We need a barrier gland for armoured cable, to bring power and control cables into flameproof enclosures on outdoor plant. It has to grip and earth the armour, seal on the outer sheath, and stop an explosion in the enclosure from travelling along the cable, including between the cores. It screws into an M25 x 1.5 tapped hole, or goes through a clearance hole with the locknut, so the thread must be 15 mm long with a flat, square seat behind it. We already stock the locknut, sealing washer and earth tag. Fitted but still slack, it may stand out 95 mm at most behind the wall. Think 20,000 a year, a mid-priced product.

One gland should cover the whole cable range with nothing extra to stock. Outer sheath is 16.9 to 26 mm, inner sheath up to 18.4, and the bundle of cores up to 16.2. Armour is either steel wire of 1.25 to 1.6 mm, or braid and tape up to 0.7 mm thick. Fitters work in any position, often overhead, and carry 36 mm spanners. Expect about 30 Nm on the joint that grips the armour. Inspectors must be able to open the gland, draw the cable back and look at the barrier.

It must hold 62 bar from the enclosure side, a 2,000 N pull on the armour and an earth fault of 4 kA for one second. It sees hosing and flooding, so IP66 plus IP68 at 10 m for 24 hours, from -60 to +80 °C.

---

**Three jobs in one line**

The cable needs three things in turn: a flame barrier round the bare cores, a grip on the armour, and a seal on the sheath. I put them in that order from the wall and give the last two a nut each, so the fitter can set armour and sheath separately.

The loads come first. At 62 bar, over the 27 mm bore that the barrier needs, the blast pushes rearward with 6.2 x 573 = 3.55 kN. That is more than the 2,000 N pull on the armour. A nut on an M33 thread at 30 Nm gives about 30 / (0.2 x 0.033) = 4.5 kN, so at that friction the preload covers either of them. Dry threads give less, so it has to be measured.

The fault current decides the metal. The thinnest section in the earth path is the relief behind the M25 thread, 23 mm outside and 20 inside, or 101 mm². At 4 kA that is 40 A/mm², which warms brass by about 32 K in one second. Stainless steel has some eleven times the resistivity and would rise by nearly 300 K, and it is slower to cut. All the metal pieces are brass C360, left bare where they touch.

**A barrier that comes out again**

Poured resin needs a dam and an upright gland, which rules it out overhead. I choose a two-part putty, packed between the cores by hand. Packed straight into the brass it would bond there, and nobody could inspect it. So it sets inside a silicone pot that draws out with the cable.

The pot can't sit inside the entry thread. With walls of 1.9 mm in a 20 mm bore it would leave 16.2 mm, exactly the core bundle, and no room for putty. It goes behind the shoulder, in a chamber that tapers 4° a side up to 27 mm. The pot matches this taper and carries three ribs, 0.4 mm high, which are squeezed as it seats. Silicone shrinks about 0.0003 x 80 x 2 = 0.05 mm across its wall at -60 °C, so the ribs stay tight. The taper frees the front ribs after about 6 mm of withdrawal.

A brass spigot closes the chamber. The pot's bead snaps 0.8 mm deep behind a barb on its nose, so the two come out together. The putty is keyed between the pot's bore, which narrows to 20 mm at the front, and the spigot's, which narrows to 19 at the rear. The spigot's 26.9 mm pilot closes the chamber behind the silicone.

**One ring for wire and braid**

The armour is spread over the spigot's cone, 10° a side, and a ring is pushed up over it by the middle nut. A single taper covering 0 to 1.6 mm would need 1.6 / sin 10° = 9.2 mm of travel. The cone has 10 mm of useful length, so the thickest wire would be held by under 1 mm of it. Lengthening everything costs brass and length.

Instead the ring has two tapers and can be reversed. With the long one forward, the gap runs from 1.80 mm slack to 0.85 mm with the ring on the collar. With the short one forward, it runs from 0.93 mm to nothing. The nut then needs only 5.5 mm of travel. The price is that a fitter can put the ring in the wrong way round, so a groove marks the braid end. With braid the mistake can't be felt: the nut comes up tight on the collar while 0.7 mm armour lies loose and unearthed in the 0.85 mm gap. So before the cable goes live, the fitter backs the nut off once, sees that the armour is held, and tightens it again.

**Closing 9 mm on the sheath**

The seal must pass 26 mm and close to 16.9. A plain rubber ring squeezed endwise, 32 mm outside and 26.2 inside, would have to lose 54% of its length to fill that area. Two interchangeable seals would break the "nothing extra" rule.

So I use a thin silicone sleeve with a 2.6 mm bead, closed by 18 stiff PA6 fingers on thin hinges. A 40° ramp in the back nut swings them in. The bead stands 12.3 mm from the hinge, so 4.65 mm of closing is about 22° of swing.

The slots between fingers are 2.4 mm wide. Cut straight, they would leave the rubber unbacked in gaps of some 2 mm on a large sheath. I lean their outer part over by 50°, so that each finger slides under its neighbour and covers most of the gap from the start.

**The joint that moves**

The gap between entry body and middle nut changes with the armour, and water would reach the thread there. An O-ring would need a plain bore beyond the thread and a longer skirt. A silicone boot is simpler. Its rib sits in a groove on the entry and its lip rides on the nut's 35.6 mm skirt. Rib and lip are both 1.8 mm smaller than their seats.

**Making 20,000 a year**

Entry body and middle nut are sawn from 36 mm hexagon bar and turned in two chuckings, so the spanner flats need no milling. A forged blank would save chips, but every working face would still be turned. The entry's chamber, register and rear face are cut together to stay true. Spigot and ring are turned from tube. The back nut is bored from ribbed hollow bar, and its six flats are milled.

Boot, pot and seal are compression moulded silicone, which stays soft at -60 °C, and are parted away from their sealing faces. The finger clamp is injection moulded, with slots drafted 0.55° and two slides for the thin roots. Putty, locknut, washer and earth tag are bought in.

**Putting it together**

1. Stretch the boot into the entry's groove.
2. Snap the pot onto the spigot and push both into the chamber.
3. Lay the ring over the cone and screw on the middle nut, its skirt under the boot's lip.
4. Push the clamp into the back nut, tips first. Its 35.5 mm knuckles spring out behind the 34.4 mm thread core.
5. Push in the seal until its bead springs out behind the fingers' catches, then screw the back nut on loosely.

**Check against the brief**

- Entry: M25 x 1.5 and the flat shoulder are met. The entry is 15 mm long, but its 2 mm relief leaves 13 mm of thread. That stays open: unless the buyer agrees to it, the entry must grow by 2 mm.
- Length: met. 85 mm behind the shoulder with both nuts slack enough for the largest cable, which leaves 10 of the 95 mm for washer and tag, or 8 once the back nut has grown by the 2 mm that the finger tips need.
- Spanners: met on entry body and middle nut, 36 mm. The back nut is 36 mm too, but the radius at the foot of its flats and the end chamfer leave only 1.3 mm of full-width flat, so the spanner must be held square and its grip is to be tested.
- Inner sheath and cores: met. The narrowest bore is 19 mm.
- Armour: met for both ranges. With 1.6 mm wire, over five turns of the M33 thread still engage.
- Sheath: 26 mm passes the 26.2 mm bead. I estimate that the bead meets a 16.9 mm sheath after 6.8 of the nut's 9 mm; the squeeze is to be tested.
- 2,000 N pull: to be tested, above all the grip on the armour. The ring's narrowest face, 60 mm², carries the nut's preload too, about (4,500 + 2,000) / 60 = 108 MPa. C360 yields at some 124 MPa soft and 310 half hard, so the temper must be specified, and the hoop stress from the 10° wedge worked out.
- Earth fault: the brass section is met by the sum above; the contact faces are to be tested.
- 62 bar: the entry wall sees 6.2 x 10 / 1.5 = 41 MPa, a third of the yield strength of soft C360. The plug is to be type tested.
- IP66, IP68 and -60 to +80 °C: to be tested, with cable, putty and washer in place.
- Inspection: met, given cores and cable free to move back about 30 mm. Undo both nuts, draw out cable, spigot and plug, and peel off the pot.
- Price: not costed. The cost per gland at 20,000 a year has to be worked out.

The finger clamp is the weak spot. On the smallest sheaths I estimate 1.3% strain in the hinges and 1.7% in the hoop, so the nylon may take some set, and the sleeve has to reopen it. Long clamping, hot and cold, must show whether it does; if not, the hinges must be longer. The finger tips also stand up to 2 mm out of the nut there, so its rear land must grow by 2 mm to cover them. On the thickest wire, the boot's lip lies only 1.2 mm past the skirt's lead-in, so the boot must be made 1 mm longer before the flood test.

design.py (build123d, millimetres) builds the pieces and their assembly, and ends with product, the parts list, where each made piece names the folder of its shop programs. Its other words: bodies: what moves as one, the first standing still; joins: how the copies of a body hold; joints: a tree, each at 0 in the pose drawn; stops: copies that meet at the end of a range; followers: pushed along until they touch; order: each copy with the way it comes from, and how far; show: about six seconds of the product at work; stands: false if it is held, hung or bolted down; mounted: what a wall, door or bench holds; comes_out: pulls right out; pushed: stays until it is moved on; bends: pressed aside as the other moves; limbs: a latch, tab or flap that bends as part of its piece; yearly: how many are made in a year; spec: the ratings, loads, sizes and flows of such a product; tools: tool points with their payload.

FILE: design.py
"""Brass barrier gland for armoured cable, M25.

Each piece is built on its own z axis, which points to the rear, away from the enclosure.
Outlines are lists of (diameter, z).
"""
from math import cos, radians, sin, tan

from build123d import *


FLATS = 36  # ISO 272 spanner size
CORNERS_D = 39.5
BARREL_D = 35.6  # the entry's band and the middle nut's skirt
PASSAGE_D = 26.5  # passes a 26 sheath through both nuts and the ring
EDGE = 0.3
ARMOUR_THREAD = 33  # M33 x 1.5
SEAL_THREAD = 36  # M36 x 1.5
PITCH = 1.5
THREAD_LEAD = 1
RUN_OUT = 1.3  # an outside thread ends this far from its shoulder

# Entry body: z = 0 is the shoulder that seats on the enclosure
ENTRY_THREAD, ENTRY_THREAD_L = 25, 15  # IEC 60423 M25 x 1.5, eight full turns
ENTRY_RELIEF_D, RELIEF_L = 23, 2  # lets the shoulder seat on a tapped wall
ENTRY_BORE = 20
ENTRY_HEX_L, BAND_FROM, BAND_TO = 4.2, 6, 17
ENTRY_HEX_R = 2
GROOVE_D, GROOVE_L = 30.5, 2.5  # holds the boot and ends the rear thread
ENTRY_L = 33
CHAMBER_D, CHAMBER_FLOOR, CHAMBER_LEAD = 27, 4.5, 0.4
REGISTER_L, CHAMBER_ANGLE = 3, 4  # a plain mouth centres the spigot, a taper seats the pot and lets it go

# Deluge boot
BOOT_D, BOOT_L, BOOT_R = 39, 10.7, 0.5
RIM_D, RIM_L = 40.2, 1.5
BOOT_WALL = 1.2
BOOT_RIB_L = 2.3
BOOT_STRETCH = 1.8  # rib and lip are this much smaller than their seats

# Armour spigot: z = 0 is the collar's face on the entry
PILOT_D, PILOT_L = CHAMBER_D - 0.1, 2.5  # also backs the pot's cuff against an explosion
NECK_D, NECK_L = 22.4, 2.5  # the groove for the pot's bead
BARB_D, BARB_L, NOSE_D, NOSE_LEAD = 24, 1, 22, 2
BARB_AT = PILOT_L + NECK_L
NOSE_L = BARB_AT + BARB_L + NOSE_LEAD
COLLAR_D, COLLAR_L = 31, 3
CONE_D, CONE_L, CONE_ANGLE, CONE_LEAD = 27.6, 11, 10, 1
SPIGOT_BORE, SPIGOT_MOUTH = 19, 21  # passes an 18.4 inner sheath
GRIPS, GRIP_FROM, GRIP_STEP, GRIP_W, GRIP_DEEP = 4, 2.5, 2, 0.8, 0.3
TAPER = 2 * tan(radians(CONE_ANGLE))

# Compound pot: z = 0 is the entry's shoulder
POT_FROM, POT_TO = CHAMBER_FLOOR + 1, ENTRY_L - REGISTER_L  # room at both ends for the squeezed rubber
CUFF_STRETCH = 0.2  # the bead is this much smaller than the spigot's neck
POT_RIBS = [10, 18, ENTRY_L - BARB_AT - BARB_L / 2]  # two press on the plug, one on the spigot's barb
POT_RIB_L, POT_RIB_H = 1.6, 0.4

# Clamping ring: the long taper takes 1.25 to 1.6 wire; reversed, the short one takes braid to 0.7
RING_D, RING_L, WIRE_TAPER_L = 31.2, 11, 8
MARK_AT, MARK_W, MARK_DEEP = 8.5, 1, 0.3  # a groove marks the end for braid
ARMOUR_TRAVEL = 5.5  # from the loose nut, with no armour in, until the ring meets the collar

# Middle nut: z = 0 is the skirt's end
MIDDLE_AT = 25
MIDDLE_L = 39  # over three turns lie in the loose back nut
SKIRT_L, MIDDLE_HEX_TO, STUB_FROM = 12, 22, 23
SKIRT_NOSE_D, SKIRT_LEAD = 33.6, 1.2  # slips under the boot's lip and opens it
ARMOUR_THREAD_L, RING_BORE = 15, 31.4
SHOULDER = ENTRY_L + COLLAR_L + ARMOUR_TRAVEL + RING_L - MIDDLE_AT
RECESS_D, RECESS_FLOOR = 32.4, 37  # takes the seal's flange and the clamp's hoop
SEAT_L = 1.5  # a 45 degree seat centres the seal's heel
SEAT_D = PASSAGE_D + 2 * SEAT_L

# Back nut: z = 0 is its open end
BACK_AT, BACK_L, BACK_D, END_D, END_CHAMFER_L = 57, 28, 38.4, 31, 2.7
RIBS, RIB_L, RIB_D, RIB_CHAMFER = 18, 17.5, 39.8, 0.5
FLUTE_W, FLUTE_DEEP, FLUTE_FLANK, FLUTE_PHASE = 2.4, 0.6, 55, 4
FLUTE_TOP = FLUTE_W + 2 * FLUTE_DEEP / tan(radians(FLUTE_FLANK))
FLUTE = [(FLUTE_DEEP, FLUTE_TOP / 2), (0, FLUTE_W / 2), (0, -FLUTE_W / 2), (FLUTE_DEEP, -FLUTE_TOP / 2)]
FLAT_L, FLAT_R, LAND_L, MOUTH_R = 5, 1, 2, 0.6
SEAL_THREAD_L, SEAL_THREAD_CORE = 16, 34.4  # the fingers spring out into the relief behind the thread
COUNTERBORE_D, COUNTERBORE_L = SEAL_THREAD + 0.1, 2  # passes over the middle nut's run-out
RAMP_TO, RAMP_ANGLE = BACK_L - LAND_L, 40
RAMP_FROM = RAMP_TO - (SEAL_THREAD - PASSAGE_D) / 2 / tan(radians(RAMP_ANGLE))
THROAT_R = 1.5  # bears on the fingers' backs on small sheaths
SEAL_TRAVEL = BACK_AT - MIDDLE_AT - STUB_FROM  # the bead meets a 16.9 sheath with a full turn of this left

# Sheath seal: z = 0 is the flange's face on the middle nut
BEAD_BORE, BEAD, BEAD_AT = 26.2, 2.6, 15.2
SLEEVE_BORE, HEEL_L = 26.6, 1
FLANGE_D, FLANGE_L = 32, 1
RIDGE_D, RIDGE_R, RIDGE_H = 30.8, 0.5, 0.25  # the fingers' thrust presses it flat on the middle nut
ROOT_D, WAIST_D = 29, 29.3  # the thin, even sleeve on which the fingers lie

# Finger clamp: z = 0 is the hoop's face on the seal's flange
FINGERS, CLAMP_L, TIP_D, TIP_BORE, TIP_R = 18, 16.3, 32.8, 31.5, 0.4
SLOT_W = 2.4
SLOT_SLANT = 50  # behind a square land each slot leans over, so that the fingers lap as they close
SLOT_L, SLOT_DRAFT, SLOT_R = 14.9, 0.55, 0.3
LAP_D, LAP_T = 32.1, 2  # where the lean begins, and how far out it runs
LAP = LAP_T * tan(radians(SLOT_SLANT))
SLOT = [(-LAP_T, -SLOT_W / 2), (0, -SLOT_W / 2), (LAP_T, LAP - SLOT_W / 2),
        (LAP_T, LAP + SLOT_W / 2), (0, SLOT_W / 2), (-LAP_T, SLOT_W / 2)]
HOOP_L, HINGE_L, HINGE_T, HINGE_R = 1.2, 3, 0.65, 0.4  # the slender hoop rolls on its rounded edge
SHANK_D, SHANK_FROM, SHANK_TO = 34, 6, 10  # keeps a finger straight when its tip has passed the nut's throat
KNUCKLE_D, KNUCKLE_AT = 35.5, 10.5  # keeps the clamp in the back nut
BROW_D, BROW_AT, BROW_R = 35.4, 14, 2  # the tip's taper begins here
CATCH_AT, CATCH_L, CATCH_R = 12.5, 1.1, 1  # each finger catches behind the seal's bead


def half_section(*outline):
    """Adds the outline, right of the axis, to the open sketch."""
    return Polygon(*[(d / 2, z) for d, z in outline], align=None)


def corners(sketch, *places):
    """The sketch's vertices at these (diameter, z)."""
    return [sketch.vertices().sort_by_distance((d / 2, z))[0] for d, z in places]


def polar(d, angle):
    return d / 2 * cos(radians(angle)), d / 2 * sin(radians(angle))


def cone_d(z):
    return CONE_D - TAPER * (z - COLLAR_L)


def taper_d(z):
    return PASSAGE_D + TAPER * abs(z - WIRE_TAPER_L)


def chamber_d(z):
    return CHAMBER_D - 2 * tan(radians(CHAMBER_ANGLE)) * (POT_TO - z)


def finger_bore(z):
    return ROOT_D + (WAIST_D - ROOT_D) * z / CATCH_AT


GRIP_PLACES = [COLLAR_L + GRIP_FROM + k * GRIP_STEP for k in range(GRIPS)]


def make_entry_body():
    groove_to = BAND_TO + GROOVE_L
    with BuildPart() as body:
        with BuildSketch(Plane.XZ) as outside:
            half_section(
                (0, -ENTRY_THREAD_L), (ENTRY_THREAD - 2 * THREAD_LEAD, -ENTRY_THREAD_L),
                (ENTRY_THREAD, THREAD_LEAD - ENTRY_THREAD_L), (ENTRY_THREAD, -RELIEF_L),
                (ENTRY_RELIEF_D, -RELIEF_L), (ENTRY_RELIEF_D, 0),
                (CORNERS_D, 0), (CORNERS_D, ENTRY_HEX_L), (BARREL_D, BAND_FROM), (BARREL_D, BAND_TO),
                (GROOVE_D, BAND_TO), (GROOVE_D, groove_to), (ARMOUR_THREAD, groove_to),
                (ARMOUR_THREAD, ENTRY_L), (0, ENTRY_L))
            chamfer(corners(outside, (CORNERS_D, 0)), EDGE)
            chamfer(corners(outside, (ARMOUR_THREAD, ENTRY_L)), THREAD_LEAD)
            fillet(corners(outside, (CORNERS_D, ENTRY_HEX_L)), ENTRY_HEX_R)
        revolve()
        with BuildSketch():  # spanner flats
            RegularPolygon(FLATS / 2, 6, major_radius=False)
        extrude(amount=ENTRY_L, both=True, mode=Mode.INTERSECT)
        with BuildSketch(Plane.XZ):  # bore, tapered chamber for the pot, register for the spigot
            half_section(
                (0, -ENTRY_THREAD_L), (ENTRY_BORE + 2 * EDGE, -ENTRY_THREAD_L),
                (ENTRY_BORE, EDGE - ENTRY_THREAD_L), (ENTRY_BORE, CHAMBER_FLOOR),
                (chamber_d(CHAMBER_FLOOR), CHAMBER_FLOOR), (CHAMBER_D, POT_TO),
                (CHAMBER_D, ENTRY_L - CHAMBER_LEAD), (CHAMBER_D + 2 * CHAMBER_LEAD, ENTRY_L), (0, ENTRY_L))
        revolve(mode=Mode.SUBTRACT)
    return body.part


def make_deluge_boot():
    rib_d, lip_d, hollow_d = GROOVE_D - BOOT_STRETCH, BARREL_D - BOOT_STRETCH, BOOT_D - 2 * BOOT_WALL
    lip_from = BOOT_L - RIM_L
    with BuildPart() as boot:
        with BuildSketch(Plane.XZ) as section:
            half_section(
                (rib_d, 0), (BOOT_D, 0), (BOOT_D, BOOT_L - RIM_L / 2), (RIM_D - RIM_L, BOOT_L), (lip_d, BOOT_L),
                (lip_d, lip_from), (hollow_d, lip_from - BOOT_WALL), (hollow_d, BOOT_RIB_L), (rib_d, BOOT_RIB_L))
            fillet(corners(section, (BOOT_D, 0), (lip_d, BOOT_L), (hollow_d, BOOT_RIB_L)), BOOT_R)
            with Locations(((RIM_D - RIM_L) / 2, BOOT_L - RIM_L / 2)):  # raised rim
                Circle(RIM_L / 2)
        revolve()
    return boot.part


def make_compound_pot():
    bead_d, bead_from = NECK_D - CUFF_STRETCH, ENTRY_L - BARB_AT
    with BuildPart() as pot:
        with BuildSketch(Plane.XZ) as section:  # tapered sleeve; its cuff has a bead that locks behind the spigot's barb
            half_section(
                (ENTRY_BORE, POT_FROM), (chamber_d(POT_FROM), POT_FROM), (CHAMBER_D, POT_TO), (bead_d, POT_TO),
                (bead_d, bead_from), (BARB_D, bead_from), (BARB_D, bead_from - BARB_L), (NOSE_D, ENTRY_L - NOSE_L))
            chamfer(corners(section, (chamber_d(POT_FROM), POT_FROM), (bead_d, POT_TO)), CHAMBER_LEAD)
            with Locations([(chamber_d(z) / 2, z) for z in POT_RIBS]):  # sealing ribs
                Ellipse(POT_RIB_H, POT_RIB_L / 2)
        revolve()
    return pot.part


def make_armour_spigot():
    tip = COLLAR_L + CONE_L
    with BuildPart() as spigot:
        with BuildSketch(Plane.XZ) as section:  # barbed nose, neck, pilot, collar and cone
            half_section(
                (SPIGOT_MOUTH, -NOSE_L), (NOSE_D, -NOSE_L), (BARB_D, NOSE_LEAD - NOSE_L), (BARB_D, -BARB_AT),
                (NECK_D, -BARB_AT), (NECK_D, -PILOT_L), (PILOT_D, -PILOT_L), (PILOT_D, 0), (COLLAR_D, 0),
                (COLLAR_D, COLLAR_L), (CONE_D, COLLAR_L), (cone_d(tip - CONE_LEAD), tip - CONE_LEAD),
                (cone_d(tip) - 2 * CONE_LEAD, tip), (SPIGOT_BORE, tip), (SPIGOT_BORE, NOSE_LEAD - NOSE_L))
            chamfer(corners(section, (PILOT_D, -PILOT_L), (COLLAR_D, COLLAR_L), (SPIGOT_BORE, tip)), EDGE)
            with Locations([(cone_d(z) / 2, z) for z in GRIP_PLACES]):  # grooves that bite the armour
                Rectangle(2 * GRIP_DEEP, GRIP_W, mode=Mode.SUBTRACT)
        revolve()
    return spigot.part


def make_clamping_ring():
    with BuildPart() as ring:
        with BuildSketch(Plane.XZ) as section:
            half_section((taper_d(0), 0), (RING_D, 0), (RING_D, RING_L), (taper_d(RING_L), RING_L),
                         (PASSAGE_D, WIRE_TAPER_L))
            chamfer(corners(section, (RING_D, 0), (RING_D, RING_L)), EDGE)
            with Locations((RING_D / 2, MARK_AT)):
                Rectangle(2 * MARK_DEEP, MARK_W, mode=Mode.SUBTRACT)
        revolve()
    return ring.part


def make_middle_nut():
    with BuildPart() as nut:
        with BuildSketch(Plane.XZ) as outside:  # skirt and hexagon
            half_section(
                (0, 0), (SKIRT_NOSE_D, 0), (BARREL_D, SKIRT_LEAD), (BARREL_D, SKIRT_L), (CORNERS_D, SKIRT_L),
                (CORNERS_D, MIDDLE_HEX_TO), (SEAL_THREAD, STUB_FROM), (0, STUB_FROM))
            chamfer(corners(outside, (CORNERS_D, SKIRT_L)), EDGE)
        revolve()
        with BuildSketch():  # spanner flats
            RegularPolygon(FLATS / 2, 6, major_radius=False)
        extrude(amount=STUB_FROM, mode=Mode.INTERSECT)
        with BuildSketch(Plane.XY.offset(STUB_FROM)):  # thread for the back nut
            Circle(SEAL_THREAD / 2)
        extrude(amount=MIDDLE_L - STUB_FROM)
        chamfer(nut.edges().sort_by(Axis.Z)[-1], THREAD_LEAD)
        with BuildSketch(Plane.XZ):  # thread, the ring's bore and shoulder, cable passage, the seal's seat and recess
            half_section(
                (0, 0), (ARMOUR_THREAD, 0), (ARMOUR_THREAD, ARMOUR_THREAD_L), (RING_BORE, ARMOUR_THREAD_L),
                (RING_BORE, SHOULDER), (PASSAGE_D, SHOULDER), (PASSAGE_D, RECESS_FLOOR - SEAT_L), (SEAT_D, RECESS_FLOOR),
                (RECESS_D, RECESS_FLOOR), (RECESS_D, MIDDLE_L - EDGE), (RECESS_D + 2 * EDGE, MIDDLE_L), (0, MIDDLE_L))
        revolve(mode=Mode.SUBTRACT)
    return nut.part


def make_sheath_seal():
    with BuildPart() as seal:
        with BuildSketch(Plane.XZ) as section:  # heel, flange and sleeve
            half_section(
                (SLEEVE_BORE, -HEEL_L), (SEAT_D - 2 * HEEL_L, -HEEL_L), (SEAT_D, 0), (FLANGE_D, 0), (FLANGE_D, FLANGE_L),
                (ROOT_D, FLANGE_L), (WAIST_D, FLANGE_L + CATCH_AT), (WAIST_D, BEAD_AT), (SLEEVE_BORE, BEAD_AT))
            fillet(corners(section, (ROOT_D, FLANGE_L)), HINGE_R)
            with Locations(((BEAD_BORE + BEAD) / 2, BEAD_AT)):
                Circle(BEAD / 2)
            with Locations((RIDGE_D / 2, RIDGE_R - RIDGE_H)):
                Circle(RIDGE_R)
        revolve()
    return seal.part


def make_finger_clamp(slotted=True):
    root, neck = [(finger_bore(z) + 2 * HINGE_T, z) for z in (HOOP_L, HOOP_L + HINGE_L)]
    with BuildPart() as slot:
        with BuildSketch(Plane.XY.offset(CLAMP_L)):
            Polygon(*SLOT, align=None)
        extrude(amount=-SLOT_L, taper=SLOT_DRAFT)
        fillet(slot.edges().group_by(Axis.Z)[0], SLOT_R)
    with BuildPart() as clamp:
        with BuildSketch(Plane.XZ) as section:  # hoop, short hinge, stiff finger with a tapered tip
            half_section(
                (ROOT_D, 0), (FLANGE_D, 0), (FLANGE_D, HOOP_L), root, neck, (SHANK_D, SHANK_FROM),
                (SHANK_D, SHANK_TO), (KNUCKLE_D, KNUCKLE_AT), (BROW_D, BROW_AT), (TIP_D, CLAMP_L),
                (TIP_BORE, CLAMP_L), (BEAD_BORE + 2 * BEAD, CATCH_AT + CATCH_L), (WAIST_D, CATCH_AT))
            fillet(corners(section, (TIP_D, CLAMP_L)), TIP_R)
            fillet(corners(section, (BROW_D, BROW_AT)), BROW_R)
            fillet(corners(section, (WAIST_D, CATCH_AT)), CATCH_R)
            fillet(corners(section, (ROOT_D, 0), root, neck), HINGE_R)
        revolve()
        if slotted:
            with PolarLocations(LAP_D / 2, FINGERS):
                add(slot.part, mode=Mode.SUBTRACT)
    return clamp.part


def make_back_nut():
    with BuildPart() as nut:
        with BuildSketch(Plane.XZ) as outside:  # grip, plain band and chamfered end
            half_section((0, 0), (RIB_D, 0), (RIB_D, RIB_L), (BACK_D, RIB_L), (BACK_D, BACK_L - END_CHAMFER_L),
                         (END_D, BACK_L), (0, BACK_L))
            chamfer(corners(outside, (RIB_D, 0)), RIB_CHAMFER)
        revolve()
        with BuildSketch():  # flutes between the ribs
            with PolarLocations(RIB_D / 2 - FLUTE_DEEP, RIBS, FLUTE_PHASE):
                Polygon(*FLUTE, align=None)
        extrude(amount=RIB_L, mode=Mode.SUBTRACT)
        with BuildSketch(*[Plane.XZ.rotated((0, 0, 30 + 60 * k)) for k in range(6)]):  # spanner flats, round at the foot
            with Locations((FLATS / 2, BACK_L - FLAT_L)):
                RectangleRounded(FLAT_L, 2 * FLAT_L, FLAT_R, align=Align.MIN)
        extrude(amount=FLATS / 4, both=True, mode=Mode.SUBTRACT)
        with BuildSketch(Plane.XZ) as inside:  # counterbore, thread and its relief, ramp and cable passage
            half_section((0, 0), (COUNTERBORE_D, 0), (COUNTERBORE_D, COUNTERBORE_L), (SEAL_THREAD, COUNTERBORE_L),
                         (SEAL_THREAD, RAMP_FROM), (PASSAGE_D, RAMP_TO), (PASSAGE_D, BACK_L), (0, BACK_L))
            fillet(corners(inside, (PASSAGE_D, RAMP_TO)), THROAT_R)
        revolve(mode=Mode.SUBTRACT)
        fillet(nut.edges().group_by(Axis.Z)[-1].sort_by(SortBy.RADIUS)[0], MOUTH_R)
    return nut.part


CENTRE, FORWARD, REAR = [0, 0, RIM_D / 2], [0, 1, 0], [0, -1, 0]
ENTRY_TURN, CLAMP_TURN, BACK_TURN = -9.5, -3, -20
FINGER_SWING = 29
# a finger seen from the end, as (diameter, degrees from its hinge)
FINGER_CORNERS = [(ROOT_D, -6.2), (ROOT_D, 6.2), (KNUCKLE_D, 13.2), (KNUCKLE_D + EDGE, 12.9),
                  (KNUCKLE_D + EDGE, -0.4), (KNUCKLE_D, -0.9), (LAP_D, -6.5)]
SEAL_AT = MIDDLE_AT + RECESS_FLOOR


def turn(travel):
    return 360 * travel / PITCH


def place(behind_shoulder, angle=0):
    return Pos(0, -behind_shoulder, RIM_D / 2) * Rot(X=90) * Rot(Z=angle)


def thread(male, d, pitch, start, end):
    return {"male": male, "d": d, "pitch": pitch, "from": [0, 0, start], "to": [0, 0, end]}


def finger(number):
    """A finger swings inward about its root, and slides under its neighbour. They are counted clockwise."""
    angle, hinge_at = (3.5 - number) * 360 / FINGERS, HOOP_L + HINGE_R + SLOT_R
    x, y = zip(*[polar(d, angle + aside) for d, aside in FINGER_CORNERS])
    fitted = angle + CLAMP_TURN
    across, up = polar(finger_bore(hinge_at) + HINGE_T, fitted)
    return {"name": f"finger {number}", "of": "Finger clamp-1", "range": [0, FINGER_SWING],
            "box": [[min(x), min(y), hinge_at], [max(x), max(y), CLAMP_L + 1]],
            "at": [across, -SEAL_AT - FLANGE_L - hinge_at, RIM_D / 2 + up],
            "axis": [sin(radians(fitted)), 0, -cos(radians(fitted))]}


if __name__ == "__main__":
    assembly = Compound(children=[
        place(0, ENTRY_TURN) * make_entry_body(),  # Entry body-1
        place(BAND_TO) * make_deluge_boot(),  # Deluge boot-1
        place(0) * make_compound_pot(),  # Compound pot-1
        place(ENTRY_L) * make_armour_spigot(),  # Armour spigot-1
        place(MIDDLE_AT + SHOULDER - RING_L) * make_clamping_ring(),  # Clamping ring-1
        place(MIDDLE_AT) * make_middle_nut(),  # Middle nut-1
        place(SEAL_AT) * make_sheath_seal(),  # Sheath seal-1
        place(SEAL_AT + FLANGE_L, CLAMP_TURN) * make_finger_clamp(),  # Finger clamp-1
        place(BACK_AT, BACK_TURN) * make_back_nut(),  # Back nut-1
    ])

BRASS = {"material": "brass C360", "finish": "brass"}
LIMBS = [finger(k + 1) for k in range(FINGERS)]

product = {
    "name": "Brass barrier gland for armoured cable, M25",
    "yearly": 20000,
    "pieces": {
        "Entry body": {"folder": "entry_body", **BRASS, "threads": [
            thread(True, ENTRY_THREAD, PITCH, -ENTRY_THREAD_L, -RELIEF_L),
            thread(True, ARMOUR_THREAD, PITCH, ENTRY_L, BAND_TO + GROOVE_L)]},
        "Deluge boot": {"folder": "deluge_boot", "material": "silicone", "finish": "#a50d12 rubber"},
        "Compound pot": {"folder": "compound_pot", "material": "silicone", "finish": "#e8e4d4 rubber"},
        "Armour spigot": {"folder": "armour_spigot", **BRASS},
        "Clamping ring": {"folder": "clamping_ring", **BRASS},
        "Middle nut": {"folder": "middle_nut", **BRASS, "threads": [
            thread(False, ARMOUR_THREAD, PITCH, 0, ARMOUR_THREAD_L),
            thread(True, SEAL_THREAD, PITCH, MIDDLE_L, STUB_FROM + RUN_OUT)]},
        "Sheath seal": {"folder": "sheath_seal", "material": "silicone", "finish": "#ee2a0a rubber"},
        "Finger clamp": {"folder": "finger_clamp", "material": "PA6", "finish": "black plastic"},
        "Back nut": {"folder": "back_nut", **BRASS, "threads": [
            thread(False, SEAL_THREAD, PITCH, COUNTERBORE_L, SEAL_THREAD_L)]},
    },
    # spigot and pot draw out as one with the cable; seal and clamp come away in the back nut
    "bodies": {
        "entry": ["Entry body-1", "Deluge boot-1", "Compound pot-1", "Armour spigot-1"],
        "middle nut": ["Middle nut-1", "Sheath seal-1", "Finger clamp-1"],
        "ring": ["Clamping ring-1"],
        "back nut": ["Back nut-1"],
    },
    # the pot's ribs are squeezed in the chamber, and its bead lies behind the spigot's barb
    "joins": [["Compound pot-1", "Entry body-1", "press"], ["Compound pot-1", "Armour spigot-1", "snap"]],
    "joints": [
        # the middle nut has no stop at the rear: one turn past this range it comes off
        {"name": "armour", "type": "screw", "on": "entry", "moves": "middle nut", "at": CENTRE, "axis": FORWARD,
         "pitch": PITCH, "range": [turn(MIDDLE_AT + PITCH - ENTRY_L), turn(ARMOUR_TRAVEL)]},
        # the ring is loose: it also turns, and comes out to be reversed for braid
        {"name": "wedge", "type": "slide", "on": "entry", "moves": "ring", "at": CENTRE, "axis": FORWARD,
         "range": [0, ARMOUR_TRAVEL]},
        {"name": "seal", "type": "screw", "on": "middle nut", "moves": "back nut", "at": CENTRE, "axis": FORWARD,
         "pitch": PITCH, "range": [turn(BACK_AT + COUNTERBORE_L - MIDDLE_AT - MIDDLE_L), turn(SEAL_TRAVEL)],
         "comes_out": True},
    ],
    # the stops of the empty gland: in use, armour and sheath end the travel sooner
    "stops": [{"joint": "armour", "at": turn(ARMOUR_TRAVEL), "between": ["Clamping ring-1", "Armour spigot-1"]},
              {"joint": "wedge", "at": ARMOUR_TRAVEL, "between": ["Clamping ring-1", "Armour spigot-1"]},
              {"joint": "wedge", "at": 0, "between": ["Clamping ring-1", "Middle nut-1"]},
              {"joint": "seal", "at": turn(SEAL_TRAVEL), "between": ["Back nut-1", "Middle nut-1"]}],
    "limbs": LIMBS,
    "followers": [{"joint": "wedge", "between": ["Clamping ring-1", "Middle nut-1"], "pushed": True},
                  *[{"joint": limb["name"], "between": [limb["name"], "Back nut-1"], "toward": -1} for limb in LIMBS]],
    # the fingers close the sleeve, which is drawn open
    "bends": [["Sheath seal-1", "Finger clamp-1"], *[["Sheath seal-1", limb["name"]] for limb in LIMBS]],
    "order": [
        {"put": ["Entry body-1"]},
        {"put": ["Deluge boot-1"], "from": REAR, "travel": 20},
        {"group": "barrier", "steps": [{"put": ["Armour spigot-1"]},
                                       {"put": ["Compound pot-1"], "from": FORWARD, "travel": 10}]},
        {"put": ["@barrier"], "from": REAR, "travel": 32},
        {"put": ["Clamping ring-1"], "from": REAR, "travel": 12},
        {"put": ["Middle nut-1"], "from": REAR, "travel": 30},
        {"group": "seal unit", "steps": [{"put": ["Back nut-1"]},
                                         {"put": ["Finger clamp-1"], "from": FORWARD, "travel": 25},
                                         {"put": ["Sheath seal-1"], "from": FORWARD, "travel": 25}]},
        {"put": ["@seal unit"], "from": REAR, "travel": 10},
    ],
    "show": [{"move": {"armour": 720}, "seconds": 1.5}, {"move": {"seal": 900}, "seconds": 2},
             {"move": {"seal": 0}, "seconds": 1.5}, {"move": {"armour": 0}, "seconds": 1}],
    "stands": False,
    "mounted": ["Entry body-1"],
    "spec": {
        "mates": [["Entry body-1", "gland M25", CENTRE, REAR]],
        "swap": {"pull": REAR, "grip": "Middle nut-1", "release": "armour", "live": False, "tools": True},
        "size": [RIM_D, ENTRY_THREAD_L + BACK_AT + BACK_L, RIM_D], "grams": 366,
        "volts": 1000, "amps": 0, "hz": 50, "ka": 4, "watts_lost": 0,  # the cable's volts; only fault current flows
        "ip": 68, "use": "outdoor", "celsius": [-60, 80],  # tight only with cable, putty and washer in
        # the hand turns each nut with a 36 spanner
        "work": [{"drive": "armour", "by": "hand", "out": "wedge", "travel": 5},
                 {"drive": "seal", "by": "hand", "out": "finger 1", "travel": 26}],
        "loads": [{"in": "Entry body-1", "bar": 62}, {"joint": "armour", "newton_metres": 30},
                  {"on": "Clamping ring-1", "newtons": 2000, "way": REAR}],  # a pull on the armour
    },
}
